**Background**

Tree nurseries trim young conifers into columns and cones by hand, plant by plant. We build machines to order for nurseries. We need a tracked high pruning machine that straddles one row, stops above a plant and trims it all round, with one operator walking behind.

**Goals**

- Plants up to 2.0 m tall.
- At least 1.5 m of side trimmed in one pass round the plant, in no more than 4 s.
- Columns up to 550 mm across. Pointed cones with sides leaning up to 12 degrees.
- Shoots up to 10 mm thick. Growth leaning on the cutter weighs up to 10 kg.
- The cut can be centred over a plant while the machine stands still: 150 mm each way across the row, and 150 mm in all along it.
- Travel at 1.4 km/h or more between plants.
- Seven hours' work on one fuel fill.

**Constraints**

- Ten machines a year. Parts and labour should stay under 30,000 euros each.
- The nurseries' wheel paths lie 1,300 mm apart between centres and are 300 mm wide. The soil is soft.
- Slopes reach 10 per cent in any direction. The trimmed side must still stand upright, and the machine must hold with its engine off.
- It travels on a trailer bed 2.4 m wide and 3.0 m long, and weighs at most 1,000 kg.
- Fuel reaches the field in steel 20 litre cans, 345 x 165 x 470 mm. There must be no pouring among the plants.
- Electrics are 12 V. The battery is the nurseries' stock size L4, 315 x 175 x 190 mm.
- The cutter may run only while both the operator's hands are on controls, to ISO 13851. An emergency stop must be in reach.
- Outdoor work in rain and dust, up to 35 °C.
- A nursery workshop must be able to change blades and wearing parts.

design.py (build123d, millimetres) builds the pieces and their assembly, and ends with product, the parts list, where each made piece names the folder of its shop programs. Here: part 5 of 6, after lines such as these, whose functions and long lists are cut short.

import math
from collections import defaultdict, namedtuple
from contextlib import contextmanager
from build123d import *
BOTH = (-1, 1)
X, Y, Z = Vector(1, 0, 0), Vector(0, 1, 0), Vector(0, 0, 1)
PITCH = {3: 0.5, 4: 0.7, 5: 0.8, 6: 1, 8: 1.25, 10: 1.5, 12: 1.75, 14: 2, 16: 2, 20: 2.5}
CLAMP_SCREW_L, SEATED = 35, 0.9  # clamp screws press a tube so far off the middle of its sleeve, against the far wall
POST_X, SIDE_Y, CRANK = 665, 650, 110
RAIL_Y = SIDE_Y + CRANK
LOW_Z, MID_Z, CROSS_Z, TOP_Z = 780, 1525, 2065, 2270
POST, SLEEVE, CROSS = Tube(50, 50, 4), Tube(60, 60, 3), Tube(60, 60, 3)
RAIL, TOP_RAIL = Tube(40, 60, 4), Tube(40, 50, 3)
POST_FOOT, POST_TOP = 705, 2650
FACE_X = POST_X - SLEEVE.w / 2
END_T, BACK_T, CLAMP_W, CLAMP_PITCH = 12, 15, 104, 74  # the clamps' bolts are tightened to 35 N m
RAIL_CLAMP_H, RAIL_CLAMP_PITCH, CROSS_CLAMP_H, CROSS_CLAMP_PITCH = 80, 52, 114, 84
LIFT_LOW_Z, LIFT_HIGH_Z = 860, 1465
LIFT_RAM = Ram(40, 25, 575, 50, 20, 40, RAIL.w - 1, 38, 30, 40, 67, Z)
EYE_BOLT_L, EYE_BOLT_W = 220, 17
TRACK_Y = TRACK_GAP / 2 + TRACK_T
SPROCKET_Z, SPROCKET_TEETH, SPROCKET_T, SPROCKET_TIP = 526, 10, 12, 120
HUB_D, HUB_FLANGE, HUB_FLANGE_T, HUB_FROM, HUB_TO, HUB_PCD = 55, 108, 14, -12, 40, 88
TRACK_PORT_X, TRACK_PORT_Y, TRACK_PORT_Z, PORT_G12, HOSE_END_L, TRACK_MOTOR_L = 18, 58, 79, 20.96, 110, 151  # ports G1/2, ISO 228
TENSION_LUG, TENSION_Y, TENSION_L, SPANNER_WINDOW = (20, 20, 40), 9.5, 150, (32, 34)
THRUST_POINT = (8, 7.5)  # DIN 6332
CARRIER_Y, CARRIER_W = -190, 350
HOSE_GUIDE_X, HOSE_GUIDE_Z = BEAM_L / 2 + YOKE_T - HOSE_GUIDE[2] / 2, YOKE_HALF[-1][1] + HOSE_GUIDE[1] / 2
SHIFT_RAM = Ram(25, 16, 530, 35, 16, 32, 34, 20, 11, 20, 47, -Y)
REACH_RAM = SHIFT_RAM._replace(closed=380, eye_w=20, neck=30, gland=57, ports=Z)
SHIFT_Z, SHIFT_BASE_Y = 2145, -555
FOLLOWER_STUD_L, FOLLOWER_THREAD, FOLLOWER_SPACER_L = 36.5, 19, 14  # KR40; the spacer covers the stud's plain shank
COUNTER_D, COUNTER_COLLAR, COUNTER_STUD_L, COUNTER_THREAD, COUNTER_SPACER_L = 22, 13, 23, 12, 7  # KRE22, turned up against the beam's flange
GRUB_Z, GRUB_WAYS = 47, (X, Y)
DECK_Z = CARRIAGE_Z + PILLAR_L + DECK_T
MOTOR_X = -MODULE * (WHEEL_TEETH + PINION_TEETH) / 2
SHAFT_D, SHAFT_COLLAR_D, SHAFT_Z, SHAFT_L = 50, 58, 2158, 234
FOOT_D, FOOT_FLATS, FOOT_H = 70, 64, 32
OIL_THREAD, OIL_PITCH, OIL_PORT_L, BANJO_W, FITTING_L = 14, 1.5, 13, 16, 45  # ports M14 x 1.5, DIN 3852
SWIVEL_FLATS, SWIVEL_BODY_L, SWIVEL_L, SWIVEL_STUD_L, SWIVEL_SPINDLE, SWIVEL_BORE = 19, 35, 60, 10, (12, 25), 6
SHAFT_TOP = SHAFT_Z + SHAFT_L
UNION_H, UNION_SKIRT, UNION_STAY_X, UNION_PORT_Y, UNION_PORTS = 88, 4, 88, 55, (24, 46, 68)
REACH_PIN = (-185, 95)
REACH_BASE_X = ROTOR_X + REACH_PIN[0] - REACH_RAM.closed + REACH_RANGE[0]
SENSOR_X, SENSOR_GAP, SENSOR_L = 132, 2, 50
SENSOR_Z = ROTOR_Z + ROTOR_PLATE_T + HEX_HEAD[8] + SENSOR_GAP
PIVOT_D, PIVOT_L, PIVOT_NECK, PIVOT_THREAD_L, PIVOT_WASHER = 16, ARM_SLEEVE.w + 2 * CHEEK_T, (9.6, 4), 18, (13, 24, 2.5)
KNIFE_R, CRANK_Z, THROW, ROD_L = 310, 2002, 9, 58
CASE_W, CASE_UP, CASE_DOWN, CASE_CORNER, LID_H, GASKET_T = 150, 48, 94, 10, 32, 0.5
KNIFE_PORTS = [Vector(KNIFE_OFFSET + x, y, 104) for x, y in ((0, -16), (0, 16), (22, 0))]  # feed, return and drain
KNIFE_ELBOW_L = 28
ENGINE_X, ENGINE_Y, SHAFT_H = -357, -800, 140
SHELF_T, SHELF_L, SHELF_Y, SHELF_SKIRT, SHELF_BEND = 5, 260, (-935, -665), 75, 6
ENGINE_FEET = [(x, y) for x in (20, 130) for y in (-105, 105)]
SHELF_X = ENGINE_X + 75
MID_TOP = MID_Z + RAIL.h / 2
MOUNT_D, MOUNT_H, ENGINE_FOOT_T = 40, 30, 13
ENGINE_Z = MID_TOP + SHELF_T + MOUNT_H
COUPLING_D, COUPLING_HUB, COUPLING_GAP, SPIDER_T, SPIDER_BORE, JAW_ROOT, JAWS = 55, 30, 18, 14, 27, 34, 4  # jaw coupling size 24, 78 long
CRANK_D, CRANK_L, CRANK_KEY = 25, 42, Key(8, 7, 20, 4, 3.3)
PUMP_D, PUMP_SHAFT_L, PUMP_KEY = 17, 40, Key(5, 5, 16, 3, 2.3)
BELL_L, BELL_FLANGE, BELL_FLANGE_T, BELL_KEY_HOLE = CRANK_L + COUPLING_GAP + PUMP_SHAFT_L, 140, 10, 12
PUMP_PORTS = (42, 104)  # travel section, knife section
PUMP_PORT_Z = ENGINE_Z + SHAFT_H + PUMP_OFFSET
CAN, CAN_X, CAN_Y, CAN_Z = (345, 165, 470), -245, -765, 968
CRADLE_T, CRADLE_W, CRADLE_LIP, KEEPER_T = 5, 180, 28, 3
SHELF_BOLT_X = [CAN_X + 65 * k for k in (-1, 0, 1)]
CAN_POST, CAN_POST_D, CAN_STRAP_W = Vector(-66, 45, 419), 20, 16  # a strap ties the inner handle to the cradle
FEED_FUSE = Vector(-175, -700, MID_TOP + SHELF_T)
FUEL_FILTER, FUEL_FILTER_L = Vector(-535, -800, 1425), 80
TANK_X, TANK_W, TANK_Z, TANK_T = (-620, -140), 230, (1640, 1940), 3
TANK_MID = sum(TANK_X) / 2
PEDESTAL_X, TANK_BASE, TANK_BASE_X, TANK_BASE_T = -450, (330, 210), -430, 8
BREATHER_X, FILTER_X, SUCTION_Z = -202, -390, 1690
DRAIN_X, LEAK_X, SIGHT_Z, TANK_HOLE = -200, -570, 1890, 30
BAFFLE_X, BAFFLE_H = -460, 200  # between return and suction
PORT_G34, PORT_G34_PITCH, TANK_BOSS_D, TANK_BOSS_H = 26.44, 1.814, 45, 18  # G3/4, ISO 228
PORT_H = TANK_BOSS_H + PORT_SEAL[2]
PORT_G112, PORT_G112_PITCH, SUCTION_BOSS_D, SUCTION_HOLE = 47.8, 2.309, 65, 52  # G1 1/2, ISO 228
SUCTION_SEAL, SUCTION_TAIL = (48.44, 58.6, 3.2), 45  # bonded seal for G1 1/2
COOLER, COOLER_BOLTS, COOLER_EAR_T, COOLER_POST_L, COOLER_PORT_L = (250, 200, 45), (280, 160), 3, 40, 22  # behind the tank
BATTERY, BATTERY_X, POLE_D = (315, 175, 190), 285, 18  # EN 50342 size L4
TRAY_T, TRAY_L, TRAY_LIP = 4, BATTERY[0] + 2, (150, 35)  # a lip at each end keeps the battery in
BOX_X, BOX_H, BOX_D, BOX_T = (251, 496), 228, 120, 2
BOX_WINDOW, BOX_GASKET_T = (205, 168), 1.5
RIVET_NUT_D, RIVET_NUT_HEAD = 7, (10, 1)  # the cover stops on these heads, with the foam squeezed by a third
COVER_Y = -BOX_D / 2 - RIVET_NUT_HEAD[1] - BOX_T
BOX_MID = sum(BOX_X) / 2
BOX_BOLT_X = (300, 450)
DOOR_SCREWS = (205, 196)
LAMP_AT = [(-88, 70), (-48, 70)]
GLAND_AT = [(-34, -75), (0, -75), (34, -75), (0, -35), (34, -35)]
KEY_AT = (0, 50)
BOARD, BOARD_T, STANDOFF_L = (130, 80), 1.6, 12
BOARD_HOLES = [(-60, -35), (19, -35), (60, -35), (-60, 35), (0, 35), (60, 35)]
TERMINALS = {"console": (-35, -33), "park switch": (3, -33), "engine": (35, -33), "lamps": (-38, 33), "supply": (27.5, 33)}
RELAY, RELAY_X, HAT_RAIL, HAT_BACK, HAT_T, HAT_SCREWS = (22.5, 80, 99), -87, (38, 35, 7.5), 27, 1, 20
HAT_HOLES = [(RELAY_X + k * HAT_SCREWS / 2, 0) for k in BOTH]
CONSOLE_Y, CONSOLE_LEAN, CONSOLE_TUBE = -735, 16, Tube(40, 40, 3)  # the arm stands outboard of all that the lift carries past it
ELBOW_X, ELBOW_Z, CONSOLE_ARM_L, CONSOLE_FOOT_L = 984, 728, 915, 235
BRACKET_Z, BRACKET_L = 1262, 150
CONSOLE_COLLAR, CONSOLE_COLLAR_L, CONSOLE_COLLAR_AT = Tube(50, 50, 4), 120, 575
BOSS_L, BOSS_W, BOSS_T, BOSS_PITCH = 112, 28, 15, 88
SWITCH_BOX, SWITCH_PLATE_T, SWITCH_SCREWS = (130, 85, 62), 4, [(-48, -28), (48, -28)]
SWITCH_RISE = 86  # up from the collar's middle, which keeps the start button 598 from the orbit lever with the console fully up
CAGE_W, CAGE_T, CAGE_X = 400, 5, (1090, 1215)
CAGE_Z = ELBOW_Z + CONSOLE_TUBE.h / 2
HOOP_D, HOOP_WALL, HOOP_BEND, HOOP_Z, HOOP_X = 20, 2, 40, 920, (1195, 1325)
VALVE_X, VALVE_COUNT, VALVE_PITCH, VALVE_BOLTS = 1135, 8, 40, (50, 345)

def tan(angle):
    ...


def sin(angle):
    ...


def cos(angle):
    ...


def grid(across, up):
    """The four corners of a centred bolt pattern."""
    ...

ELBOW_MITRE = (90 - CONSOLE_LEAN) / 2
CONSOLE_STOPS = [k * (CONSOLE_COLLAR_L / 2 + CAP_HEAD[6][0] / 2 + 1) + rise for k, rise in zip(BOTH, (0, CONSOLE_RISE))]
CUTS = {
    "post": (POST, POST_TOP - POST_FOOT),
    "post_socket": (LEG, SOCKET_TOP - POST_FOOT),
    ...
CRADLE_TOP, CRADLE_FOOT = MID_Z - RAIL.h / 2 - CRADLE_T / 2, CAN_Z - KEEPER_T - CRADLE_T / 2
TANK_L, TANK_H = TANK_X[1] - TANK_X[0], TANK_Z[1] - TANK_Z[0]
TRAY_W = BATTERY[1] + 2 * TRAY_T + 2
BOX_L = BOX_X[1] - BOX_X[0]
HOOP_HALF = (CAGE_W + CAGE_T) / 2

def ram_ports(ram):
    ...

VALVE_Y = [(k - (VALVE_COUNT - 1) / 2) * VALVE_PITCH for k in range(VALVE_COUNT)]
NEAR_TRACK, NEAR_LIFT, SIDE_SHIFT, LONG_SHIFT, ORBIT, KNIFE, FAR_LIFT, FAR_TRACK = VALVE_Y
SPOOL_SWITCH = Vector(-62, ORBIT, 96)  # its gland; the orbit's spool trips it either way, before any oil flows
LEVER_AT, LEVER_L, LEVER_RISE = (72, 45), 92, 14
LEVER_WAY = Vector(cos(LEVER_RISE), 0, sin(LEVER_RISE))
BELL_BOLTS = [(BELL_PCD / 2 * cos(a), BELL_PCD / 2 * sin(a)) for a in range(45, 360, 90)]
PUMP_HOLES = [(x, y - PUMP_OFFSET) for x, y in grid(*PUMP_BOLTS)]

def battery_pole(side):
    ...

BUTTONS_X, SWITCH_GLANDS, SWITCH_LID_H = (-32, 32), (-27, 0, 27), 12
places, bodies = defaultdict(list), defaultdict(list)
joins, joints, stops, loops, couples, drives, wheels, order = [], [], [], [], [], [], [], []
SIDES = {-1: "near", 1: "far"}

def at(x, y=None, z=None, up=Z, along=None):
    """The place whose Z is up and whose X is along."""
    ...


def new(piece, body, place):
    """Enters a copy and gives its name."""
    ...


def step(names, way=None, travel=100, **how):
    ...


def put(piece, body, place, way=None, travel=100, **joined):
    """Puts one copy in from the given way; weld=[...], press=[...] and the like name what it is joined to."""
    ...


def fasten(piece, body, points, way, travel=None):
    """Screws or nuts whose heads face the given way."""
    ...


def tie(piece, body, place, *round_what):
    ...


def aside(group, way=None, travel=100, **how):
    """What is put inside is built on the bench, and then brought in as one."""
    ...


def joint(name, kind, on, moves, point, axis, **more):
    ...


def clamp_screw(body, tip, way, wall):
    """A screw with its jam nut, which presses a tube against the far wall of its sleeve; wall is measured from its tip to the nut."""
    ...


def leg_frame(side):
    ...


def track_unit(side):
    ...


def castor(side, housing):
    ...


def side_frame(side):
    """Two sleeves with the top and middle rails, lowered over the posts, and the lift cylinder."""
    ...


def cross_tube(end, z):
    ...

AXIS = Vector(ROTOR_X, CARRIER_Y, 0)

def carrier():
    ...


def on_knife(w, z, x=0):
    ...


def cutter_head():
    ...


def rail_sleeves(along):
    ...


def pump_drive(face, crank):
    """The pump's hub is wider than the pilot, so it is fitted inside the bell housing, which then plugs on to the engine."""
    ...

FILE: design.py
def power_unit():
    rail_sleeves(SHELF_BOLT_X)
    with aside("can cradle", -Y, 300):
        cradle = put("Can cradle", "portal", at(CAN_X, 0, 0, along=Y))
        keeper = put("Can keeper", "portal", at(CAN_X, CAN_Y, CAN_Z), Z, weld=[cradle])
    feet = [Vector(ENGINE_X + x, ENGINE_Y + y, MID_TOP) for x, y in ENGINE_FEET]
    with aside("engine shelf", Z):
        put("Engine shelf", "portal", at(SHELF_X, 0, MID_TOP, along=Y))
        fasten("Engine mount", "portal", [p + Z * SHELF_T for p in feet], Z)
        fasten("Lock nut M8", "portal", feet, -Z)
        put("Feed fuse", "portal", at(FEED_FUSE), Z)
        fasten("Button screw M6x20", "portal", [FEED_FUSE + Z * 5], Z)
        fasten("Lock nut M6", "portal", [FEED_FUSE - Z * SHELF_T], -Z)
    fasten("Bolt M8x80", "portal", [(x, -RAIL_Y, MID_TOP + SHELF_T) for x in SHELF_BOLT_X], Z)
    step([new("Lock nut M8", "portal", at(x, -RAIL_Y, CRADLE_TOP - CRADLE_T / 2, up=-Z)) for x in SHELF_BOLT_X], path=[[0, 0, -30], [0, -300, 0]])
    foot, face = at(ENGINE_X, ENGINE_Y, ENGINE_Z), at(ENGINE_X, ENGINE_Y, ENGINE_Z + SHAFT_H, up=-X)
    crank = at(face.position, up=-X, along=Z)
    engine = [new("Engine", "portal", foot), new("Crankshaft", "engine shaft", crank)]
    step([*engine, *[new(piece, "portal", foot) for piece in ("Fan cowl", "Air cleaner", "Silencer", "Oil filler cap")],
          new("Recoil starter", "portal", at(face.position + X * 238, up=X))], -Y, 400)
    fasten("Bolt M8x20", "portal", [p + Z * (SHELF_T + MOUNT_H + ENGINE_FOOT_T) for p in feet], Z)
    pump_drive(face, crank)
    joint("engine", "hinge", "portal", "engine shaft", face.position, X)
    drives.append({"joint": "engine", "by": engine, "rated": 18, "peak": 22, "speed": 21600})
    can = new("Jerry can", "portal", at(CAN_X, CAN_Y, CAN_Z))
    step([can], path=[[0, 0, CRADLE_LIP], [0, -300, 0]])
    joins.append([can, keeper, "rests"])
    tie("Can strap", "portal", at(CAN_X, CAN_Y, CAN_Z + CAN_POST.Z), can, cradle)
    put("Fuel filter", "portal", at(FUEL_FILTER), -Y)  # it hangs in its two hoses


COOLER_AT = Vector(FILTER_X, RAIL_Y + TANK_W / 2 + COOLER_POST_L, sum(TANK_Z) / 2)


def oil_tank():
    middle, suction = Vector(TANK_MID, RAIL_Y, TANK_Z[0]), at(TANK_X[0], RAIL_Y, SUCTION_Z, up=-X)
    ears = [COOLER_AT + (x, 0, z) for x, z in grid(*COOLER_BOLTS)]
    ports = {"Breather": at(BREATHER_X, RAIL_Y, TANK_Z[1]), "Return filter": at(FILTER_X, RAIL_Y, TANK_Z[1], along=-X),
             "Tank stud": at(LEAK_X, RAIL_Y, TANK_Z[1]), "Drain plug": at(DRAIN_X, RAIL_Y, TANK_Z[0], up=-Z),
             "Sight glass": at(TANK_X[0], RAIL_Y, SIGHT_Z, up=-X)}
    with aside("oil tank", Y, 350):
        shell = put("Tank shell", "portal", at(middle))
        sides = [put("Tank side", "portal", at(middle + (0, k * (TANK_W - TANK_T) / 2, TANK_H / 2), up=Y), k * Y, weld=[shell]) for k in BOTH]
        put("Tank baffle", "portal", at(BAFFLE_X, RAIL_Y, TANK_Z[0] + TANK_T, up=X), Z, TANK_H, weld=[shell, *sides])
        top = put("Tank top", "portal", at(middle + Z * (TANK_H - TANK_T / 2)), Z, weld=[shell, *sides])
        for port, wall in zip(ports.values(), (top, top, top, shell, shell)):
            put("Tank boss", "portal", port, port.z_axis.direction, weld=[wall])
        put("Suction boss", "portal", suction, -X, weld=[shell])
        for ear in ears:
            put("Cooler post", "portal", at(ear - Y * COOLER_POST_L / 2, up=Y), Y, weld=sides[1:])
        base = put("Tank base", "portal", at(TANK_BASE_X, RAIL_Y, TANK_Z[0] - TANK_BASE_T / 2), -Z, weld=[shell])
        pedestal = put("Tank pedestal", "portal", at(PEDESTAL_X, RAIL_Y, (MID_TOP + END_T + TANK_Z[0] - TANK_BASE_T) / 2, up=Y, along=Z), -Z, weld=[base])
        put("Rail flange", "portal", at(PEDESTAL_X, RAIL_Y, MID_TOP + END_T / 2), -Z, weld=[pedestal])
        for piece, port in ports.items():
            put("Port seal", "portal", port * Pos(0, 0, TANK_BOSS_H), port.z_axis.direction)
            put(piece, "portal", port * Pos(0, 0, PORT_H), port.z_axis.direction, 200)
        put("Suction seal", "portal", suction * Pos(0, 0, TANK_BOSS_H), -X)
        put("Suction strainer", "portal", suction * Pos(0, 0, TANK_BOSS_H + SUCTION_SEAL[2]), -X, 200)
        put("Oil cooler", "portal", at(COOLER_AT, up=Y, along=-X), Y)
        fasten("Bolt M8x20", "portal", [ear + Y * COOLER_EAR_T for ear in ears], Y)
    under = MID_Z - RAIL.h / 2 - BACK_T
    put("Rail clamp", "portal", at(PEDESTAL_X, RAIL_Y, under + BACK_T / 2), -Z)
    fasten("Bolt M10x85", "portal", [(PEDESTAL_X + x, RAIL_Y + y, under) for x, y in grid(CLAMP_PITCH, RAIL_CLAMP_PITCH)], -Z)


BOX_AT = Vector(BOX_MID, -RAIL_Y, MID_TOP + BOX_H / 2)
HAT_AT = BOX_AT + (RELAY_X, BOX_D / 2 - BOX_T - RIVET_NUT_HEAD[1], 0)
TRAY_AT = Vector(BATTERY_X, RAIL_Y + (RAIL.w + TRAY_W) / 2, LOW_Z - RAIL.h / 2 + TRAY_T)
BATTERY_AT = at(TRAY_AT, along=-X)
BATTERY_STRAP = [(RAIL_Y - RAIL.w / 2, LOW_Z + RAIL.h / 2), (RAIL_Y - RAIL.w / 2, LOW_Z - RAIL.h / 2), (TRAY_AT.Y + TRAY_W / 2, LOW_Z - RAIL.h / 2),
                 (TRAY_AT.Y + TRAY_W / 2, TRAY_AT.Z + 45),
                 (TRAY_AT.Y + BATTERY[1] / 2, TRAY_AT.Z + BATTERY[2]), (TRAY_AT.Y - BATTERY[1] / 2, TRAY_AT.Z + BATTERY[2])]
HOSE_STRAP = [(-20, 25), (-20, -25), (-9, -47), (9, -47), (20, -25), (20, 25)]
HOSE_STRAP_X = (-176, 437)
LOOP_TIE_X, LOOM_TIE_X, FRONT_TIE_Z = BOX_X[1] + 5, 100, 1740

# Cable ties carry the long runs: the tube, the tie's corners about the tube's middle, and its places
TIES = {
    "Post hose tie": ("Sleeve-2", [(30, -30), (30, 30), (-30, 30), (-132, -8), (-140, -62), (-122, -80), (-45, -72)],
                      [at(POST_X, -SIDE_Y, z) for z in (1760, 1820)]),
    "Far post hose tie": ("Sleeve-4", [(30, 30), (-45, 72), (-86, 72), (-86, 5), (-30, -30), (30, -30)], [at(POST_X, SIDE_Y, 1790)]),
    "Head hose tie": ("Cross tube-2", [(-30, 30), (-34, -78), (-20, -92), (66, -80), (80, -62), (80, -28), (30, 30)],
                      [at(POST_X, y, CROSS_Z, up=-Y) for y in (-340, -200)]),
    "Rear hose tie": ("Cross tube-2", [(-30, 30), (-34, -78), (-20, -92), (20, -92), (34, -78), (30, 30)],
                      [at(POST_X, y, CROSS_Z, up=-Y) for y in (100, 340)]),
    "Front hose tie": ("Cross tube-1", [(-30, 30), (-30, -30), (-14, -67), (14, -67), (49, -44), (49, -14), (30, 30)],
                       [at(-POST_X, y, CROSS_Z, up=-Y) for y in (-150, 200)]),
    "Drain hose tie": ("Reach barrel-1", [(-17.5, -8), (-8, -17.5), (8, -17.5), (30, -6), (30, 6), (8, 17.5), (-8, 17.5), (-17.5, 8)],
                       [at(-470, CARRIER_Y + REACH_PIN[1], DECK_Z + REACH_RAM.eye_w / 2, up=X)]),
    "Pump hose tie": ("Engine rail-1", [(-20, 30), (-75, 0), (-75, -36), (20, -30), (20, 30)], [at(200, -RAIL_Y, MID_Z, up=X)]),
    "Far hose tie": ("Middle rail-1", [(-20, 30), (-20, -30), (46, -44), (62, -44), (62, -4), (20, 30)],
                     [at(x, RAIL_Y, MID_Z, up=X) for x in (130, -130, -320)]),
    "Near hose tie": ("Lower rail-1", [(-20, -30), (20, -30), (20, 30), (-45, 54), (-61, 54), (-61, 17)],
                      [at(x, -RAIL_Y, LOW_Z, up=X) for x in (-130, 230)]),
    "Battery cable tie": ("Lower rail-2", [(-20, -30), (20, -30), (20, 30), (11, 48), (-11, 48), (-20, 30)], [at(-260, RAIL_Y, LOW_Z, up=X)]),
    "Loop hose tie": ("Engine rail-1", [(-100, 30), (-100, -16), (-20, -30), (21, -30), (21, 30)], [at(LOOP_TIE_X, -RAIL_Y, MID_Z, up=X)]),
    "Loom cable tie": ("Engine rail-1", [(-20, 30), (-20, -30), (20, -30), (31, 24), (31, 49), (21, 49)], [at(LOOM_TIE_X, -RAIL_Y, MID_Z, up=X)]),
    "Fan cable tie": ("Sleeve-1", [(-30, 30), (-30, -30), (30, -30), (38, 15), (38, 25), (30, 30)], [at(-POST_X, -SIDE_Y, FRONT_TIE_Z)]),
    "Post cable tie": ("Sleeve-3", [(-30, 30), (-30, -30), (10, -55), (30, -55), (30, 30)], [at(-POST_X, SIDE_Y, FRONT_TIE_Z)]),
}


def control_box():
    with aside("control box", -Y, 200):
        box = put("Control box", "portal", at(BOX_AT, along=Y))
        standoffs = fasten("Standoff", "portal", [BOX_AT + (x, BOX_D / 2, z) for x, z in BOARD_HOLES], -Y)
        joins.extend([name, box, "press"] for name in standoffs)
        rail_nuts = fasten("Rivet nut", "portal", [BOX_AT + (x, BOX_D / 2 - BOX_T, z) for x, z in HAT_HOLES], -Y)
        joins.extend([name, box, "crimp"] for name in rail_nuts)
        ends = [put(piece, "portal", at(BOX_AT + X * k * (BOX_L - BOX_T) / 2, up=X), k * X, weld=[box]) for k,
                piece in zip(BOTH, ("Box end", "Gland plate"))]
        frame = put("Box frame", "portal", at(BOX_AT - Y * (BOX_D - BOX_T) / 2, up=-Y), -Y, weld=[box, *ends])
        nuts = fasten("Rivet nut", "portal", [BOX_AT + (x, -BOX_D / 2, z) for x, z in grid(*DOOR_SCREWS)], -Y)
        joins.extend([name, frame, "crimp"] for name in nuts)
        put("Box gasket", "portal", at(BOX_AT - Y * (BOX_D + BOX_GASKET_T) / 2, up=-Y), -Y, glue=[frame])
    rail_sleeves(BOX_BOLT_X)
    fasten("Bolt M8x75", "portal", [(x, -RAIL_Y, MID_Z - RAIL.h / 2) for x in BOX_BOLT_X], -Z)
    fasten("Lock nut M8", "portal", [(x, -RAIL_Y, MID_TOP + BOX_T) for x in BOX_BOLT_X], Z)
    fasten("Cable gland", "portal", [BOX_AT + (BOX_L / 2, *p) for p in GLAND_AT], X)
    fasten("Key switch", "portal", [BOX_AT + (BOX_L / 2, *KEY_AT)], X, 45)
    step([new("Gland nut", "portal", at(BOX_AT + (BOX_L / 2 - BOX_T, *p), up=-X)) for p in (*GLAND_AT, KEY_AT)],
         path=[[-45, 0, 0], [0, 0, 10], [0, -200, 0]])
    put("Relay board", "portal", at(BOX_AT + Y * (BOX_D / 2 - STANDOFF_L), up=-Y), -Y, 150)
    fasten("Cap screw M3x6", "portal", [BOX_AT + (x, BOX_D / 2 - STANDOFF_L - BOARD_T, z) for x, z in BOARD_HOLES], -Y)
    rail = new("Hat rail", "portal", at(HAT_AT, up=-Y, along=Z))
    step([rail], path=[[0, -60, 0], [20, 0, 0], [0, -100, 0]])
    fasten("Button screw M5x16", "portal", [HAT_AT + (k * HAT_SCREWS / 2, -HAT_T, 0) for k in BOTH], -Y, 150)
    put("Two-hand relay", "portal", at(HAT_AT - Y * HAT_RAIL[2], up=-Y, along=Z), -Y, 150, snap=[rail])
    with aside("box cover", -Y):
        put("Box cover", "portal", at(BOX_AT + Y * (COVER_Y + BOX_T / 2), up=-Y))
        fasten("Pilot lamp", "portal", [BOX_AT + (x, COVER_Y, z) for x, z in LAMP_AT], -Y, 40)
        fasten("Lamp nut", "portal", [BOX_AT + (x, COVER_Y + BOX_T, z) for x, z in LAMP_AT], Y, 40)
    fasten("Button screw M5x16", "portal", [BOX_AT + (x, COVER_Y, z) for x, z in grid(*DOOR_SCREWS)], -Y)


ELBOW = Vector(ELBOW_X, CONSOLE_Y, ELBOW_Z)
DOWN_ARM, OFF_ARM = Vector(sin(CONSOLE_LEAN), 0, -cos(CONSOLE_LEAN)), Vector(cos(CONSOLE_LEAN), 0, sin(CONSOLE_LEAN))
COLLAR_AT = ELBOW - DOWN_ARM * CONSOLE_COLLAR_AT - Y * SEATED
SWITCHES = at(COLLAR_AT - DOWN_ARM * SWITCH_RISE + OFF_ARM * (CONSOLE_COLLAR.w / 2 + SWITCH_PLATE_T) - Y * 20, up=OFF_ARM, along=DOWN_ARM)
VALVES = Vector(VALVE_X, CONSOLE_Y, CAGE_Z + CAGE_T)


def console():
    body, face = "near legs", POST_X + POST.w / 2
    with aside("console bracket", X, 150):
        flange = put("Rail flange", body, at(face + END_T / 2, -SIDE_Y, BRACKET_Z, up=X))
        stub = put("Console bracket", body, at(face + END_T + BRACKET_L / 2, -SIDE_Y, BRACKET_Z), X, weld=[flange])
        x, y = ELBOW_X - (BRACKET_Z - ELBOW_Z) * tan(CONSOLE_LEAN), -SIDE_Y - (TOP_RAIL.w + CUTS["console_spacer"][1]) / 2
        spacer = put("Console spacer", body, at(x, y, BRACKET_Z, along=Y), -Y, weld=[stub])
        collar = put("Console collar", body, at(COLLAR_AT, up=-Y, along=DOWN_ARM), -Y, weld=[spacer])
        put("Clamp boss", body, at(COLLAR_AT - Y * (CONSOLE_COLLAR.h + BOSS_T) / 2, up=-Y, along=DOWN_ARM), -Y, weld=[collar])
        put("Switch plate", body, SWITCHES * Pos(0, 0, -SWITCH_PLATE_T / 2), OFF_ARM, weld=[collar])
        lid = SWITCHES * Pos(0, 0, SWITCH_BOX[2])
        buttons = [new(piece, body, lid * Pos(x, 0)) for piece, x in zip(("Start button", "Stop button"), BUTTONS_X)]
        step([new("Switch box", body, SWITCHES), new("Switch box lid", body, lid), *buttons], OFF_ARM)
        fasten("Cap screw M4x12", body, [(SWITCHES * Pos(*p, -SWITCH_PLATE_T)).position for p in SWITCH_SCREWS], -OFF_ARM)
    put("Rail clamp", body, at(face - POST.w - BACK_T / 2, -SIDE_Y, BRACKET_Z, up=X), -X)
    fasten("Bolt M10x75", body, [(face - POST.w - BACK_T, y - SIDE_Y, BRACKET_Z + z) for y, z in grid(CLAMP_PITCH, RAIL_CLAMP_PITCH)], -X)
    with aside("console", DOWN_ARM, 420):
        arm = put("Console arm", body, at(ELBOW - DOWN_ARM * CONSOLE_ARM_L / 2, up=-Y, along=DOWN_ARM))
        beam = put("Console beam", body, at(ELBOW + X * CONSOLE_FOOT_L / 2, up=-Y), X, weld=[arm])
        put("Console gusset", body, at(ELBOW + Vector(tan(ELBOW_MITRE), 0, 1) * CONSOLE_TUBE.h / 2, up=-Y), -Y, weld=[arm, beam])
        plate = put("Valve plate", body, at(VALVES - Z * CAGE_T / 2), Z, weld=[beam])
        sides = [put("Cage side", body, at(0, CONSOLE_Y + k * HOOP_HALF, 0, up=-Y), k * Y, weld=[plate]) for k in BOTH]
        put("Hoop bar", body, at(HOOP_X[0] + 25, CONSOLE_Y, HOOP_Z - HOOP_D / 2 - 3, up=Y), Z, weld=sides)
        hoop = put("Console hoop", body, at(0, CONSOLE_Y, HOOP_Z), Z, weld=sides)
        for k in BOTH:
            put("Hoop plug", body, at(HOOP_X[0], CONSOLE_Y + k * HOOP_HALF, HOOP_Z, up=-X), -X, press=[hoop])
        put("Arm plug", body, at(ELBOW - DOWN_ARM * CONSOLE_ARM_L, up=-DOWN_ARM), -DOWN_ARM, press=[arm])
        put("Arm plug", body, at(ELBOW + X * CONSOLE_FOOT_L, up=X), X, press=[beam])
        # The levers pivot in the bought valve bank, and are listed without their joints
        levers = [at(VALVES + (LEVER_AT[0], y, LEVER_AT[1]), up=LEVER_WAY) for y in VALVE_Y]
        handles = [[new("Lever knob", body, p * Pos(0, 0, LEVER_L - 15)), new("Valve lever", body, p)] for p in levers]
        step([new("Valve bank", body, at(VALVES)), *sum(handles, [])], -X, 60)
        joins.extend([*pair, "press"] for pair in handles)
        fasten("Bolt M8x20", body, [VALVES + (*p, -CAGE_T) for p in grid(*VALVE_BOLTS)], -Z)
    # With the screws slack and the plunger pulled, the arm slides to the operator's height; it is listed as fixed
    flank, boss = COLLAR_AT + Y * (SEATED - CONSOLE_TUBE.h / 2), COLLAR_AT - Y * (CONSOLE_COLLAR.h / 2 + BOSS_T)
    fasten("Cap screw M6x8", body, [flank + DOWN_ARM * x for x in CONSOLE_STOPS], -Y)
    step([new(piece, body, at(boss, up=-Y)) for piece in ("Plunger body", "Plunger knob")], -Y, 40)
    for k in BOTH:
        clamp_screw(body, flank + DOWN_ARM * k * BOSS_PITCH / 2, -Y, (boss - flank).length)


def undercarriage(side):
    body = f"{SIDES[side]} legs"
    rail, housing, posts = leg_frame(side)
    if side > 0:
        tray = put("Battery tray", body, at(TRAY_AT, along=Y), Y, weld=[rail])
        for end in BOTH:
            put("Tray lip", body, at(TRAY_AT + (end * (TRAY_L + TRAY_T) / 2, 0, -TRAY_T), up=X), end * X, weld=[tray])
        battery = put("Battery", body, BATTERY_AT, Z, 200)
        for k in BOTH:
            put("Main fuse" if k > 0 else "Pole clamp", body, BATTERY_AT * Pos(battery_pole(k) + Z * 3), Z, clamp=[battery])
        tie("Battery strap", body, at(BATTERY_X + 15, 0, 0, up=X), battery, tray)
    else:
        console()
    for end, post in zip(BOTH, posts):
        put("Post plug", body, at(end * POST_X, side * SIDE_Y, POST_TOP), Z, press=[post])
    track_unit(side)
    castor(side, housing)


def build():
    undercarriage(-1)
    side_frame(-1)
    with aside("far side", Y, 500):
        undercarriage(1)
        side_frame(1)
    for end in BOTH:
        for z in (CROSS_Z, TOP_Z):
            cross_tube(end, z)
    carrier()
    cutter_head()
    power_unit()
    oil_tank()
    control_box()
    for x in HOSE_STRAP_X:
        tie("Hose strap", "portal", at(x, -RAIL_Y, TOP_Z, up=X), "Top rail-1")
    for piece, (tube, _, spots) in TIES.items():
        for place in spots:
            tie(piece, next(body for body, names in bodies.items() if tube in names), place, tube)


def from_the_root(tree, body="near legs"):
    """The joints, each after the one that carries it."""
    return [j for branch in tree if branch["on"] == body for j in (branch, *from_the_root(tree, branch["moves"]))]
# ================================================================ Hoses and cables
Spot = namedtuple("Spot", "body at way")
SUCTION_D, RETURN_D, DRIVE_D, HEAD_D, RAM_D, PIPE_D, FUEL_D = 35, 20, 17, 13, 11, 10, 9  # outsides of DN25, DN12, DN10, DN8 and DN6 hose
BATTERY_D, CONSOLE_D, LOOM_D, SENSOR_D, TWIN_D, WIRE_D = 10, 10, 8, 6, 6, 3
NEAR, FAR, PORTAL = "near legs", "far legs", "portal"
cables = []


def on(body, *points):
    return [Spot(body, Vector(point), None) for point in points]


def port(body, point, way):
    """A point that a line passes in a set direction."""
    return [Spot(body, Vector(point), Vector(way).normalized())]


def straight(body, start, end):
    return [spot for point in (start, end) for spot in port(body, point, Vector(end) - Vector(start))]


def backward(spots):
    return [spot._replace(way=-spot.way) for spot in spots[::-1]]


def run(*legs):
    """Joins legs, and gives each free point the direction of the arc through its neighbours."""
    spots, line = sum(legs, []), []
    for before, spot, after in zip(spots[:1] + spots, spots, spots[1:] + spots[-1:]):
        a, b = spot.at - before.at, after.at - spot.at
        way = a * b.length ** 2 + b * a.length ** 2 if a.length * b.length else a + b
        line.append(spot if spot.way is not None else spot._replace(way=way.normalized()))
    return line


def lane(bundle, across, over=0, side=Y):
    """One line of a bundle, which doesn't twist; across is measured along side at the bundle's start."""
    line = []
    for before, spot in zip(bundle[:1] + bundle, bundle):
        side = (side - (before.way + spot.way) * (side.dot(spot.way) / (1 + before.way.dot(spot.way)))).normalized()
        line.append(spot._replace(at=spot.at + side * across + spot.way.cross(side) * over))
    return line


def cable(d, *legs, finish="black rubber"):
    through = [[spot.body, [round(v, 1) for v in spot.at], [round(v, 3) for v in spot.way]] for spot in run(*legs)]
    cables.append({"d": d, "finish": finish, "through": through})


def valve_port(section, k):
    return port(NEAR, VALVES + (20 * k, section, 98), Z)


def track_port(side, k):
    return port(f"{SIDES[side]} legs", (k * TRACK_PORT_X - POST_X, side * (SIDE_Y + TRACK_Y + TRACK_PORT_Z), SPROCKET_Z + TRACK_PORT_Y + HOSE_END_L), -Z)


def lift_port(side, k):
    return port(PORTAL, (LIFT_RAM.tube / 2 + 74, side * RAIL_Y, LIFT_HIGH_Z - ram_ports(LIFT_RAM)[0] - 43 + 13 * k), -X)


def union_port(z):
    return straight("carriage", AXIS + (-250, 115, z), AXIS + (-60, 115, z)) + port("carriage", AXIS + (0, UNION_PORT_Y, z), -Y)


def knife_port(n):
    elbow = KNIFE_PORTS[n]
    return port("knife", on_knife(-LID_H - elbow.Z, CRANK_Z - elbow.Y, elbow.X + KNIFE_ELBOW_L), -X)


# Three bundles hang in loops between console and portal, which leaves the portal its lift. They pass outboard of the rails, and are
# tied to sleeves and cross tubes, so that no slack can reach the knife.
OUTER_LOOP = run(port(NEAR, (1035, -875, 958), -X), on(NEAR, (930, -875, 900), (825, -875, 820), (700, -875, 768), (570, -875, 812), (490, -875, 950)),
                 on(PORTAL, (568, -875, 1255), (655, -875, 1400), (610, -875, 1515)), port(PORTAL, (LOOP_TIE_X, -820, 1528), (-8, 2, -1)))
HEAD_LOOP = run(on(NEAR, (1070, -690, 995), (935, -665, 1030), (805, -715, 960), (690, -795, 885), (545, -805, 860), (430, -805, 970)),
                on(PORTAL, (520, -808, 1290), (598, -808, 1480), (592, -778, 1620)), straight(PORTAL, (552, -695, 1755), (552, -695, 1825)),
                on(PORTAL, (600, -590, 1915), (695, -500, 1955)), straight(PORTAL, (718, -350, 2018), (718, -190, 2018)))
HOOD_LOOP = run(HEAD_LOOP, on(PORTAL, (770, -10, 1985), (840, 125, 2045), (875, 160, 2190)), on("carrier", (800, 10, 2375), (725, -145, 2405)),
                straight("carrier", (HOSE_GUIDE_X, CARRIER_Y, HOSE_GUIDE_Z), (550, CARRIER_Y, HOSE_GUIDE_Z - 5)),
                straight("carrier", (330, CARRIER_Y - 125, 2420), (-120, CARRIER_Y - 125, 2420)))
FAR_LOOP = run(port(NEAR, (1020, -600, 965), -X), on(NEAR, (890, -635, 920), (770, -715, 868), (650, -745, 852), (540, -745, 905), (500, -748, 1040)),
               on(PORTAL, (575, -750, 1290), (603, -752, 1480), (603, -728, 1620)), straight(PORTAL, (602, -688, 1755), (602, -688, 1825)),
               on(PORTAL, (600, -630, 1955), (645, -510, 2000)), straight(PORTAL, (POST_X, -350, 2004), (POST_X, 350, 2004)),
               on(PORTAL, (645, 510, 2000), (600, 630, 1955)), straight(PORTAL, (602, 688, 1825), (602, 688, 1755)),
               on(PORTAL, (585, 765, 1610), (480, 822, 1515), (330, 820, 1495)))
FAR_DROP = run(straight(PORTAL, (150, 812, 1500), (-340, 812, 1500)), on(PORTAL, (-620, 815, 1400)),
               on(FAR, (-810, 815, 1230), (-620, 815, 1100), (-450, 815, 960), (-590, 819, 830)))


def hoses():
    end, foot = VALVE_COUNT * VALVE_PITCH / 2 + 12, AXIS + Z * (SHAFT_Z + FOOT_H / 2)
    for k in BOTH:
        arch = run(on(NEAR, (480, -840, 795), (250, -812, 815), (-150, -812, 815), (-330, -815, 845), (-452, -819, 918), (-560, -819, 982),
                      (-648, -819, 928), (-667, -819, 825)))
        cable(DRIVE_D, valve_port(NEAR_TRACK, k), lane(OUTER_LOOP, -9, -9 * k)[:4], lane(arch, 0, -9 * k), track_port(-1, -k))
        cable(RAM_D, valve_port(NEAR_LIFT, k), lane(OUTER_LOOP, 7, -9 * k), on(PORTAL, (330, -815, 1490 + 9 * k), (235 - 10 * k, -775, 1385 + 10 * k)),
              lift_port(-1, k))
        cable(DRIVE_D, valve_port(FAR_TRACK, k), lane(FAR_LOOP, 0, -9 * k), lane(FAR_DROP, 0, -9 * k), track_port(1, -k))
        cable(RAM_D, valve_port(FAR_LIFT, k), lane(FAR_LOOP, -16, -9 * k)[:-1], lift_port(1, k))

        top = run(on(PORTAL, (650, -835, 1560), (622, -790, 1800), (590, -765, 2020), (545, -760, 2165)),
                  port(PORTAL, (HOSE_STRAP_X[1], -RAIL_Y, TOP_Z - 33), -X),
                  on(PORTAL, (100, -RAIL_Y, 2172)), port(PORTAL, (HOSE_STRAP_X[0], -RAIL_Y, TOP_Z - 33), -X), on(PORTAL, (-380, -700, 2205)))
        cable(RAM_D, valve_port(SIDE_SHIFT, k), lane(OUTER_LOOP, 20, -9 * k)[:7], lane(top, 5.6 * k),
              on(PORTAL, *[(-500, -400, 2165), (-505, -200, 2150)] * (k > 0)),
              port(PORTAL, (SHIFT_RAM.tube / 2 + 10 - POST_X, SHIFT_BASE_Y + ram_ports(SHIFT_RAM)[k > 0], SHIFT_Z), -X))

        x = ENGINE_X - BELL_L - PUMP_PORTS[k > 0]
        rail = run(on(PORTAL, (250, -825, 1515), (45, -830, 1485), (-110, -835, 1455), (-310, -850, 1455)))
        cable(DRIVE_D, valve_port(-end, k), lane(OUTER_LOOP, -27, -9 * k), lane(rail, 0, 9 * k), on(PORTAL, (x + 12, -905, 1550 - 15 * k)),
              port(PORTAL, (x, -940, 1665), Z), port(PORTAL, (x, ENGINE_Y - 56, PUMP_PORT_Z), Y))

        # Under the hood
        cable(RAM_D, valve_port(LONG_SHIFT, k), lane(HOOD_LOOP, -14, -7 * k),
              port("carrier", (REACH_BASE_X + ram_ports(REACH_RAM)[k > 0], CARRIER_Y + REACH_PIN[1] - REACH_RAM.tube / 2 - 10,
                               DECK_Z + REACH_RAM.eye_w / 2), Y))
        cable(HEAD_D, valve_port(ORBIT, k), lane(HOOD_LOOP, 0, -7 * k), port("carrier", (-330, CARRIER_Y - 62, 2405 + 7 * k), Y),
              port("carriage", AXIS + (MOTOR_X - 82, 18 * k, DECK_Z + 67), X))
        z, banjo = SHAFT_TOP + UNION_PORTS[k > 0], foot + Y * k * (FOOT_FLATS + BANJO_W) / 2
        cable(HEAD_D, valve_port(KNIFE, k), lane(HOOD_LOOP, 14, -7 * k), port("carrier", (-280, CARRIER_Y - 10, z), Y),
              union_port(z))
        cable(HEAD_D, port("rotor", banjo + X * (FITTING_L + SWIVEL_L), X), port("rotor", AXIS + (225, 25 * k - 55, 2070 - 8 * k), (0, -1, -2)),
              on("knife", on_knife(-165, 1985 - 24 * k, 140)), knife_port(k > 0))
        x, (upper, lower) = LIFT_RAM.tube / 2 + 10, (LIFT_HIGH_Z - z for z in ram_ports(LIFT_RAM))
        cable(PIPE_D, port(PORTAL, (x + 34, k * RAIL_Y, upper - 70), -Z), port(PORTAL, (x + 42, k * RAIL_Y, lower + 42), -Z),
              port(PORTAL, (x, k * RAIL_Y, lower), -X), finish="zinc steel")

    # The knife motor's drain goes through shaft and union straight to the tank
    cable(RAM_D, port("rotor", foot + X * (FOOT_FLATS / 2 + SWIVEL_L), X), port("rotor", AXIS + (225, -55, 2070), (0, -1, -2)),
          on("knife", on_knife(-165, 1980, 150)), knife_port(2))
    beside_ram = Vector(0, CARRIER_Y + REACH_PIN[1] + 24, DECK_Z + REACH_RAM.eye_w / 2)
    cable(RAM_D, port(PORTAL, (LEAK_X, RAIL_Y, TANK_Z[1] + PORT_H + FITTING_L), Z), on(PORTAL, (-570, 660, 2080), (-570, 230, 1990)),
          port("carrier", (-555, beside_ram.Y + 10, 2250), Z), straight("carrier", beside_ram - X * 490, beside_ram - X * 450),
          on("carrier", (-375, CARRIER_Y + 100, 2385), (-280, CARRIER_Y + 55, 2470)), union_port(SHAFT_TOP + UNION_PORTS[2]))
    core = COOLER_AT + Y * COOLER[2] / 2
    cable(RETURN_D, valve_port(end, -1), lane(FAR_LOOP, 19)[:-1], on(PORTAL, (230, 860, 1570), (-50, 925, 1740)),
          port(PORTAL, core + X * (COOLER[0] / 2 + COOLER_PORT_L), -X))
    cable(RETURN_D, port(PORTAL, core + Z * (COOLER[1] / 2 + COOLER_PORT_L), Z), port(PORTAL, (FILTER_X, RAIL_Y + 62, TANK_Z[1] + PORT_H + 26), -Y))
    cable(SUCTION_D, port(PORTAL, (TANK_X[0] - TANK_BOSS_H - SUCTION_SEAL[2] - SUCTION_TAIL, RAIL_Y, SUCTION_Z), -X),
          port(PORTAL, (-830, 630, 1760), (0, -2, 1.3)), on(PORTAL, (-735, 440, 1940)), straight(PORTAL, (-POST_X, 230, 2017), (-POST_X, -200, 2017)),
          on(PORTAL, (-620, -430, 1920), (-535, -585, 1775)),
          port(PORTAL, (ENGINE_X - BELL_L - PUMP_PORTS[0], ENGINE_Y + 56, PUMP_PORT_Z), -Y))
    engine = Vector(ENGINE_X, ENGINE_Y, ENGINE_Z)
    feed, leak_off = (port(PORTAL, (CAN_X - 146, CAN_Y + 10 * k, CAN_Z + CAN[2] - 35), (-sin(23), 0, cos(23))) for k in BOTH)
    inlet, outlet = (FUEL_FILTER + Z * k * FUEL_FILTER_L / 2 for k in BOTH)
    cable(FUEL_D, feed, port(PORTAL, (-430, -782, 1432), -X), port(PORTAL, (-465, -788, 1390), -Z), port(PORTAL, (-500, -795, 1350), -X),
          port(PORTAL, inlet, Z))
    cable(FUEL_D, port(PORTAL, outlet, Z), on(PORTAL, (-528, -835, 1590), (-465, -885, 1690)), port(PORTAL, engine + (25, -100, 145), X))
    cable(FUEL_D, leak_off, on(PORTAL, (-470, -780, 1470), (-575, -850, 1560), (-550, -900, 1880)), port(PORTAL, engine + (20, -40, 370), X))


def terminal(name, k=0):
    """Where a lead leaves a terminal of the relay board."""
    x, z = TERMINALS[name]
    return port(PORTAL, BOX_AT + (x + 5 * k, BOX_D / 2 - STANDOFF_L - BOARD_T - 5, z + math.copysign(5, z)), Z * z)


def relay_terminal(k):
    """The two-hand relay's inputs are below, its supply and contacts above."""
    return port(PORTAL, HAT_AT + (0, -75, k * RELAY[1] / 2), k * Z)


def gland(n):
    return [Spot(PORTAL, BOX_AT + (BOX_L / 2 + x, *GLAND_AT[n]), X) for x in (-12, 28)]


def wiring():
    engine = Vector(ENGINE_X, ENGINE_Y, ENGINE_Z)
    for k, finish, z in ((1, "red plastic", 215), (-1, "black plastic", 185)):
        loom = run(on(FAR, (0, 715, 930)), straight(FAR, (-200, RAIL_Y, 822), (-330, RAIL_Y, 822)),
                   on(FAR, (-520, 745, 880), (-740, 715, 1020), (-560, 690, 1190)),
                   on(PORTAL, (-450, 640, 1330), (-600, 580, 1500)), port(PORTAL, (-645, 607, FRONT_TIE_Z), Z), on(PORTAL, (-640, 560, 1920)),
                   straight(PORTAL, (-622, 400, 2040), (-622, -350, 2040)), on(PORTAL, (-610, -540, 1930), (-500, -660, 1815)))
        pole = (BATTERY_AT * Pos(battery_pole(k) + (0, 34, 10))).position
        cable(BATTERY_D, port(FAR, pole, -Y), port(FAR, pole + (-55, 6 * k - 55, 0), -X),
              lane(loom, 6 * k), port(PORTAL, engine + (18, 112, z), X), finish=finish)
    rail = run(straight(PORTAL, (510, -652, 1585), (230, -685, 1570)), port(PORTAL, (LOOM_TIE_X, -734, 1558), -X), on(PORTAL, (0, -700, 1570)))
    cable(LOOM_D, port(PORTAL, BOX_AT + (BOX_L / 2 - 38, *KEY_AT), -X), port(PORTAL, BOX_AT + (BOX_L / 2 - 75, 0, 8), -Z), gland(3),
          port(PORTAL, (565, -710, 1615), Y),
          lane(rail, 5, side=Z), port(PORTAL, FEED_FUSE + (20, 21, 15), -X))
    cable(LOOM_D, port(PORTAL, FEED_FUSE + (0, 24, 30), (0, 1, 2)), port(PORTAL, (-157, -645, 1762), Z),
          port(PORTAL, engine + (140, 146, 212), (-1, -0.5, 0)))
    split = lane(rail, -5, side=Z) + run(on(PORTAL, (-150, -655, 1600), (-320, -655, 1615), (-385, -720, 1620), (-385, -860, 1620), (-340, -945, 1660)))
    cable(LOOM_D, terminal("engine"), gland(2), port(PORTAL, (555, -690, 1587), Y), split)
    cable(SENSOR_D, split[-1:], port(PORTAL, engine + (55, -112, 200), Y))
    cable(WIRE_D, split[-1:], port(PORTAL, engine + (112, -108, 160), Y))
    inlet, sensing, outlet = ((SWITCHES * Pos(SWITCH_BOX[0] / 2 + 22, y, 24)).position for y in SWITCH_GLANDS)
    sheath_end = port(PORTAL, BOX_AT + (40, *GLAND_AT[0]), X)
    cable(SENSOR_D, terminal("console"), sheath_end)
    cable(SENSOR_D, relay_terminal(-1), port(PORTAL, BOX_AT + (RELAY_X + 40, *GLAND_AT[0]), X), sheath_end)
    cable(WIRE_D, relay_terminal(1), port(PORTAL, BOX_AT + (RELAY_X + 14, -8, 56), (1, 1, 0)), port(PORTAL, BOX_AT + (RELAY_X + 28, 4, 36), -Z),
          port(PORTAL, BOX_AT + (RELAY_X + 32, 10, -40), -Z), port(PORTAL, BOX_AT + (RELAY_X + 36, 26, -56), Y), backward(terminal("console", -2)))
    cable(SENSOR_D, port(NEAR, sensing, DOWN_ARM), on(NEAR, (1008, CONSOLE_Y - 12, 1088), (1068, CONSOLE_Y + 8, 985)), port(NEAR, VALVES + SPOOL_SWITCH, -Z))
    cable(CONSOLE_D, sheath_end, gland(0), port(PORTAL, (574, -796, 1548), -Z), on(PORTAL, (515, -842, 1270)),
          on(NEAR, (470, -842, 990), (580, -838, 900), (680, -745, 990), (690, -715, 1130), (750, -745, 1185), (810, -785, 1145)),
          port(NEAR, (866, -792, 1113), X), port(NEAR, (912, -786, 1161), Z), port(NEAR, inlet, -DOWN_ARM))
    for k in BOTH:
        y = k * (VALVE_COUNT * VALVE_PITCH / 2 + 12)
        cable(SENSOR_D, port(NEAR, outlet + Y * 3 * k, DOWN_ARM), on(NEAR, (1000, CONSOLE_Y + 4 * k, 1080), (1060, CONSOLE_Y + y / 3, 980)),
              port(NEAR, VALVES + (-75, y, 41), -Z))
    cable(SENSOR_D, terminal("park switch"), gland(1), port(PORTAL, (560, -752, 1640), Z), lane(HOOD_LOOP, -24)[9:-1],
          port("carrier", (200, CARRIER_Y - 110, 2445), Y), port("carriage", AXIS + (80, -60, 2440), X), port("carriage", AXIS + (SENSOR_X, 0, 2340), -Z),
          port("carriage", AXIS + (SENSOR_X, 0, SENSOR_Z + SENSOR_L), -Z))
    cable(SENSOR_D, terminal("supply"), on(PORTAL, BOX_AT + (38, 22, 68)), port(PORTAL, BOX_AT + (BOX_L / 2 - 38, KEY_AT[0], KEY_AT[1] + 6), X))
    cable(TWIN_D, port(PORTAL, BOX_AT + (BOX_L / 2 - 38, KEY_AT[0] + 6, KEY_AT[1] - 3), -X), port(PORTAL, BOX_AT + (BOX_L / 2 - 68, 14, 8), -Z), gland(4),
          port(PORTAL, (548, -695, 1622), Y), lane(rail, 12, side=Z), on(PORTAL, (-150, -642, 1605), (-380, -630, 1615), (-540, -630, 1635)),
          port(PORTAL, (4 - FACE_X, -630, FRONT_TIE_Z), Z), on(PORTAL, (-636, -520, 1915)),
          straight(PORTAL, (-622, -350, 2026), (-622, 400, 2026)), on(PORTAL, (-560, 640, 1955), (-510, 880, 1950), (-450, 1005, 1900)),
          port(PORTAL, COOLER_AT + (0, COOLER[2] + 45, 38), -Z))
    for k, (x, z) in zip(BOTH, LAMP_AT):
        cable(WIRE_D, terminal("lamps", k), port(PORTAL, BOX_AT + (x, COVER_Y + 30, z), -Y))


# ================================================================ Pieces
STEEL, SHEET = "structural steel S355", "mild steel S235"
BLUE, YELLOW, BLACK = "#123f94 paint", "#f2a516 paint", "black paint"
ENGINE = "air-cooled diesel engine, one cylinder, 435 cc, 6.8 kW at 3600 rpm, electric and recoil start, fuel lift pump, 12 V charging coil"
PUMP = "tandem gear pump group 2 + 1, 4.5 + 2.5 cm3, 180 bar"
TRACK_MOTOR = "orbital hydraulic wheel motor 200 cm3 with counterbalance valve and spring-applied disc brake 400 N m, shaft 32"
ORBIT_MOTOR = "orbital hydraulic motor 100 cm3 with cross-port relief at 45 bar, SAE A flange, shaft 25"
KNIFE_MOTOR = "reversible hydraulic gear motor group 1 with case drain, 8 cm3, tang shaft"
LIFT = "hydraulic cylinder 40/25 x 350, eyes 39 wide for 20 mm pins, 180 bar"
SHIFT = "hydraulic cylinder 25/16 x 400, cross-tube eyes 34 and 70 wide for 16 mm pins, 180 bar"
REACH = "hydraulic cylinder 25/16 x 220, eye ends for 16 mm pins, 180 bar"
VALVE_BANK = ("hydraulic valve bank, 7 spring-centred levers, 1 detented, bypass flow control, port reliefs, 140 bar, dump and knife coils 12 V 18 W, "
              "spool switch 1 NO 1 NC on the orbit section")
WHEEL = "pneumatic wheel 4.00-10, 470 x 105, ribbed, bore 20, 350 kg"
TAPER = "taper roller bearing 32006, 30 x 55 x 17"
ROD_BEARING = "thin-section ball bearing 61808-2RS, clearance C3, 40 x 52 x 7"
FLANGE_UNIT = "four-bolt flange ball bearing with grub screws and two dowel holes, bore 50, 143 square"
FOLLOWER = "cam follower KR40 PP, needle bearing on an M18 x 1.5 stud"
COUNTER_ROLLER = "cam follower KRE22 PP with eccentric collar, needle bearing on an M10 x 1 stud"
UNION = "three-passage hydraulic rotary union G1/4, 200 bar, face-mounted rotor with O-rings, with torque arm"
SWIVEL = "in-line hydraulic swivel coupling, stud M14 x 1.5 with soft seal and hose end, 250 bar"
CABLE_TIE = "cable tie 9 x 550, weather-proof"
DETENT_PIN = "detent pin 16 x 60 with ring, stainless, 121 kN double shear"
PLUNGER = "index plunger M12x1.5, pin 6, travel 6, no rest position"
STATION = "control station IP65 with emergency stop 2 NC and a shrouded push button 1 NO 1 NC"


def made(material, finish, *names):
    return {name: {"folder": name.lower().replace(" ", "_"), "material": material, "finish": finish} for name in names}


def bought(name, finish, material, grams, **more):
    return {"bought": name, "finish": finish, "material": material, "grams": grams, **more}


def thread(d, start, way, length, pitch=None, male=False):
    return {"male": male, "d": d, "pitch": pitch or PITCH[d], "from": list(start), "to": list(Vector(start) + way * length)}


TANK_THREAD = thread(PORT_G34, (0, 0, 0), -Z, 14, PORT_G34_PITCH, male=True)
LEVER_THREADS = [thread(10, (LEVER_AT[0], y, LEVER_AT[1]), LEVER_WAY, 10) for y in VALVE_Y]
pieces = {
    **made(STEEL, BLUE, "Post", "Post socket", "Post collar", "Lower rail", "Lower rail end", "Lower lift lug", "Track bridge", "Tail tube",
           "Castor leg", "Leg cap", "Leg brace", "Castor web", "Castor housing", "Sleeve", "Top rail", "Top rail end", "Middle rail", "Engine rail",
           "Middle rail end", "Upper lift lug", "Rail flange", "Rail clamp", "Cross tube", "Cross flange", "Cross clamp", "Pad cover",
           "Shift base lug", "Track plate", "Track upright", "Track rib", "Guard block", "Tension lug", "Track tie", "Fork cheek", "Fork crown",
           "Dust cap", "Knife spine", "Knife hanger", "Tank pedestal", "Tank boss", "Suction boss", "Cooler post", "Console bracket",
           "Console spacer", "Console collar", "Clamp boss", "Switch plate", "Pin collar", "Stop cross tube"),
    **made(SHEET, BLUE, "Lapped track guard", "Plain track guard", "Castor guard", "Engine shelf", "Tank shell", "Tank side", "Tank top", "Tank base",
           "Battery tray", "Tray lip", "Control box", "Box frame", "Box end", "Gland plate", "Box cover"),
    **made(STEEL, BLUE, "Rotor plate", "Rotor shaft", "Arm hanger", "Arm sleeve", "Radius arm", "Arm end", "Arm stop", "Radius nut", "Slope cheek",
           "Clamp cheek", "Passage plug"),
    **made(STEEL, YELLOW, "Carrier beam", "Carrier tie", "Rear tie", "Reach lug", "Yoke plate", "Front yoke plate", "Console arm", "Console beam",
           "Valve plate", "Console gusset", "Cage side", "Hoop bar"),
    **made(SHEET, YELLOW, "Hood roof", "Hood side", "Hose guide", "Console hoop"),
    "Yoke pin collar": made(STEEL, YELLOW, "Pin collar")["Pin collar"],
    **made(SHEET, BLACK, "Carriage", "Cross wall", "Side wall", "Motor deck", "Can cradle", "Can keeper", "Strut sleeve"),
    **made(STEEL, BLACK, "Deck pillar"),
    **made(SHEET, "oiled steel", "Tank baffle"),
    **made("steel C45", BLACK, "Track roller", "Idler", "Sprocket hub"),
    **made("alloy steel 42CrMo4", BLUE, "Castor stem"),
    **made("wear steel 450 HB", BLACK, "Sprocket", "Knife shoe"),
    **made("steel C45", "blackened steel", "Roller axle", "Idler axle", "Wheel axle", "Yoke axle"),
    **made(SHEET, "zinc steel", "Idler spacer", "Wheel spacer", "Strut spacer", "Rail sleeve", "Spine sleeve", "Pad shim", "Follower spacer",
           "Counter spacer", "Union stay"),
    **made(STEEL, "zinc steel", "Roller spacer", "Roller sleeve", "Idler sleeve"),
    **made("alloy steel 42CrMo4", "blackened steel", "Orbit gear", "Orbit pinion"),
    **made("steel C45", "blackened steel", "Blade strip", "Blade guide", "Connecting rod"),
    **made("spring steel", "blackened steel", "Blade"),
    **made("case-hardening steel 16MnCr5", "ground steel", "Eccentric", "Blade pin"),
    **made("aluminium 6061-T6", "#3f66b5 paint", "Cutter case", "Cutter lid"),
    **made("acetal (POM)", "black plastic", "Wear pad", "Side pad", "Yoke roller"),
    **made("card", "grey card", "Case gasket"),
    **made("foam", "black foam", "Box gasket"),
    **made("felt", "grey felt", "Felt wiper"),
    **made("FR4", "green", "Relay board"),

    "Engine": bought(ENGINE, "cast aluminium", "aluminium", 36000, threads=[thread(8, (0, y, SHAFT_H + z), X, 20) for y, z in BELL_BOLTS]),
    "Crankshaft": bought(ENGINE, "steel", "steel", 390),
    "Fan cowl": bought(ENGINE, "#a9aaa4 paint", "steel", 12500),
    "Recoil starter": bought(ENGINE, "black paint", "steel", 1300),
    "Air cleaner": bought(ENGINE, "black plastic", "PP", 900),
    "Silencer": bought(ENGINE, "dark grey paint", "steel", 2300),
    "Engine mount": bought("bonded buffer mount 40 x 30 M8, stud 23 mm and tapped hole", "black", "zinc steel", 87,
                           threads=[thread(8, (0, 0, 0), -Z, 23, male=True), thread(8, (0, 0, MOUNT_H), -Z, 8)]),
    "Oil filler cap": bought(ENGINE, "#c8842a plastic", "PA6", 20),
    "Engine hub": bought("jaw coupling hub size 24, keyed bore 25", "steel", "steel", 480,
                         threads=[thread(5, (-CRANK_D / 2, 0, -COUPLING_HUB / 2), -X, (COUPLING_D - CRANK_D) / 2)]),
    "Pump hub": bought("jaw coupling hub size 24, keyed bore 17", "steel", "steel", 545,
                       threads=[thread(5, (-PUMP_D / 2, 0, -COUPLING_HUB / 2), -X, (COUPLING_D - PUMP_D) / 2)]),
    "Coupling spider": bought("jaw coupling spider size 24, 98 Shore A, 60 N m", "red rubber", "polyurethane rubber", 18),
    "Engine key": bought("parallel key DIN6885 A 8 x 7 x 20, steel C45", "bright steel", "steel C45", 8),
    "Pump key": bought("parallel key DIN6885 A 5 x 5 x 16, steel C45", "bright steel", "steel C45", 3),
    "Bell housing": bought("bell housing for a group 2 pump", "cast aluminium", "aluminium", 1400,
                           threads=[thread(8, (*p, BELL_L), -Z, 18) for p in PUMP_HOLES]),
    "Pump": bought(PUMP, "aluminium", "aluminium", 3400),
    "Pump shaft": bought(PUMP, "steel", "steel", 120),
    "Jerry can": bought("steel jerry can 20 l with vented pick-up cap, filled with diesel", "#3f5230 paint", "steel", 20500),
    "Fuel filter": bought("in-line fuel filter for 6 mm hose", "#b9a24a plastic", "PA6", 25),
    "Breather": bought("filler breather on a riser, G3/4", "dark grey paint", "steel", 300, threads=[TANK_THREAD]),
    "Return filter": bought("tank-top return filter 25 micron with dip tube, G3/4", "black paint", "aluminium", 700, threads=[TANK_THREAD]),
    "Suction strainer": bought("screw-in suction strainer 40 l/min with DN25 hose tail, G1 1/2", "zinc steel", "steel", 450,
                               threads=[thread(PORT_G112, (0, 0, 0), -Z, 14, PORT_G112_PITCH, male=True)]),
    "Suction seal": bought("steel sealing washer with a bonded nitrile lip, for G1 1/2", "zinc steel", "steel", 18),
    "Tank stud": bought("stud coupling G3/4 with DN6 hose end", "zinc steel", "steel", 130,
                        threads=[thread(PORT_G34, (0, 0, 0), -Z, 10, PORT_G34_PITCH, male=True)]),
    "Oil cooler": bought("air-blast oil cooler 60 W/K with cold bypass, thermostat and fan 12 V 70 W", "black paint", "aluminium", 4000),
    "Valve bank": bought(VALVE_BANK, "black paint", "cast iron", 16000, threads=[thread(8, (*p, 0), Z, 18) for p in grid(*VALVE_BOLTS)] + LEVER_THREADS),
    "Valve lever": bought(VALVE_BANK, "chrome", "steel", 57, threads=[thread(10, (0, 0, 0), Z, 12, male=True)]),
    "Lever knob": bought(VALVE_BANK, "black plastic", "PA6", 16),
    "Track motor": bought(TRACK_MOTOR, "black paint", "cast iron", 13000,
                          threads=[thread(PORT_G12, (k * TRACK_PORT_X, TRACK_PORT_Y, TRACK_PORT_Z), -Y, 15, PORT_G34_PITCH) for k in BOTH]),
    "Motor plug": bought(TRACK_MOTOR, "zinc steel", "steel", 27),
    "Track hose end": bought("stud coupling G1/2 with soft seal and DN10 hose end", "zinc steel", "steel", 230,
                             threads=[thread(PORT_G12, (0, 0, 0), -Z, 12, PORT_G34_PITCH, male=True)]),
    "Track motor shaft": bought(TRACK_MOTOR, "steel", "steel", 1050, threads=[thread(12, (0, 0, HUB_FROM + 1 - TRACK_Y), Z, 24)]),
    "Track key": bought("parallel key DIN6885 A 10 x 8 x 45, steel C45", "bright steel", "steel C45", 27),
    "Hub washer": bought("large washer ISO 7094 M12, 13.5 x 44 x 4", "zinc steel", "steel", 43),
    "Rubber track": bought("rubber track belt 150 x 72 x 33 with steel cords and cross bars", "black rubber", "rubber", 21000, flexible=True),
    "Roller bearing inner ring": {"bought": "BEARING 6204"},
    "Roller bearing outer ring": {"bought": "BEARING 6204"},
    "Roller seal": bought("shaft seal 25 x 47 x 7 with dust lip", "black rubber", "rubber NBR", 14),
    "Eye bolt": bought("swing bolt DIN 444 B M16 x 220", "blackened steel", "steel", 400, threads=[thread(16, (EYE_BOLT_L, 0, 0), -X, 90, male=True)]),
    "Jam nut": {"bought": "ISO4032 M16"},
    "Tension nut": {"bought": "ISO4032 M10"},
    "Tension screw": bought("grub screw with thrust point DIN 6332, M10 x 150, hexagon socket", "zinc steel", "steel", 73,
                            threads=[thread(10, (0, 0, 0), -Z, TENSION_L - THRUST_POINT[1], male=True)]),
    "Wheel rim": bought(WHEEL, "grey paint", "mild steel S235", 3200),
    "Wheel bearings": bought(WHEEL, "steel", "bearing steel", 330),
    "Tyre": bought(WHEEL, "black rubber", "rubber", 3100),
    "Swivel bearing cup": bought(TAPER, "ground steel", "bearing steel 100Cr6", 60),
    "Swivel bearing cone": bought(TAPER, "ground steel", "bearing steel 100Cr6", 110),
    "Swivel seal": bought("shaft seal 40 x 55 x 7", "black rubber", "rubber NBR", 14),
    "Lift barrel": bought(LIFT, "black paint", "steel", 3780, threads=[thread(13.2, (ram_ports(LIFT_RAM)[0], 0, LIFT_RAM.tube / 2 + 10), -Z, 12, 1.337)]),
    "Lift rod": bought(LIFT, "chrome", "steel, hard chromed", 2520),
    "Holding valve": bought("double pilot-operated check valve on a G1/4 banjo bolt", "zinc steel", "steel", 750,
                            threads=[thread(13.2, (0, 0, 0), -Z, 10, 1.337, male=True)]),
    "Shift barrel": bought(SHIFT, "black paint", "steel", 2120),
    "Shift rod": bought(SHIFT, "chrome", "steel, hard chromed", 1140),
    "Clevis pin 16x65": bought("clevis pin ISO2341 B 16 x 65, 4 mm cross hole, zinc-plated", "zinc steel", "free-cutting steel", 118),
    "Clevis pin 16x100": bought("clevis pin ISO2341 B 16 x 100, 4 mm cross hole, zinc-plated", "zinc steel", "free-cutting steel", 173),
    "Cross pin": bought("heavy slotted roll pin 4 x 24", "oiled spring steel", "spring steel", 1.4),
    "Reach barrel": bought(REACH, "black paint", "steel", 1430),
    "Reach rod": bought(REACH, "chrome", "steel, hard chromed", 680),
    "Cam follower stud": bought(FOLLOWER, "steel", "bearing steel", 150,
                                threads=[thread(18, (0, 0, -FOLLOWER_STUD_L), Z, FOLLOWER_THREAD, 1.5, male=True)]),
    "Cam follower ring": bought(FOLLOWER, "steel", "bearing steel", 110),
    "Follower nut": bought("thin nut M18 x 1.5", "zinc steel", "steel", 26, threads=[thread(18, (0, 0, 0), Z, 9, 1.5)]),
    "Counter roller stud": bought(COUNTER_ROLLER, "steel", "bearing steel", 32,
                                  threads=[thread(10, (0, 0, -COUNTER_STUD_L), Z, COUNTER_THREAD, 1, male=True)]),
    "Counter roller ring": bought(COUNTER_ROLLER, "steel", "bearing steel", 20),
    "Counter nut": {"bought": "ISO4035 M10x1", "finish": "zinc steel"},
    "Rotor bearing housing": bought(FLANGE_UNIT, "green paint", "cast iron", 1900),
    "Rotor bearing insert": bought(FLANGE_UNIT, "bright steel", "bearing steel 100Cr6", 440,
                                   threads=[thread(8, Z * GRUB_Z + way * SHAFT_D / 2, way, 6) for way in GRUB_WAYS]),
    "Housing pin": bought("heavy slotted roll pin 6 x 24", "oiled spring steel", "spring steel", 3.1),
    "Thick washer M8": bought("thick hardened washer DIN 6340 M8, 8.4 x 23 x 4", "blackened steel", "hardened steel", 11),
    "Thick washer M12": bought("thick hardened washer DIN 6340 M12, 13 x 35 x 5", "blackened steel", "hardened steel", 32),
    "Washer M12": {"bought": "ISO7089 M12", "finish": "zinc steel"},
    "Pivot screw": bought("shoulder screw 16 x 70, M12, ISO 7379, 12.9", "blackened steel", "alloy steel 12.9", 155,
                          threads=[thread(12, (0, 0, -PIVOT_NECK[1]), -Z, PIVOT_THREAD_L - PIVOT_NECK[1], male=True)]),
    "Disc spring": bought("disc spring A 25 to DIN 2093, zinc-flake coated, squeezed 0.41 to 2930 N", "zinc steel", "spring steel 51CrV4", 4.4),
    "Stop pin": bought(DETENT_PIN, "stainless steel", "stainless steel 304", 138),
    "Stop pin ring": bought(DETENT_PIN, "stainless steel", "stainless steel 304", 5),
    "Rotor key": bought("parallel key DIN6885 A 14 x 9 x 40, steel C45", "bright steel", "steel C45", 37),
    "Rotor circlip": bought("shaft circlip DIN 471 50 x 2, groove 47 x 2.15", "blackened spring steel", "spring steel", 10, flexible=True),
    "Orbit motor": bought(ORBIT_MOTOR, "black paint", "cast iron", 5500),
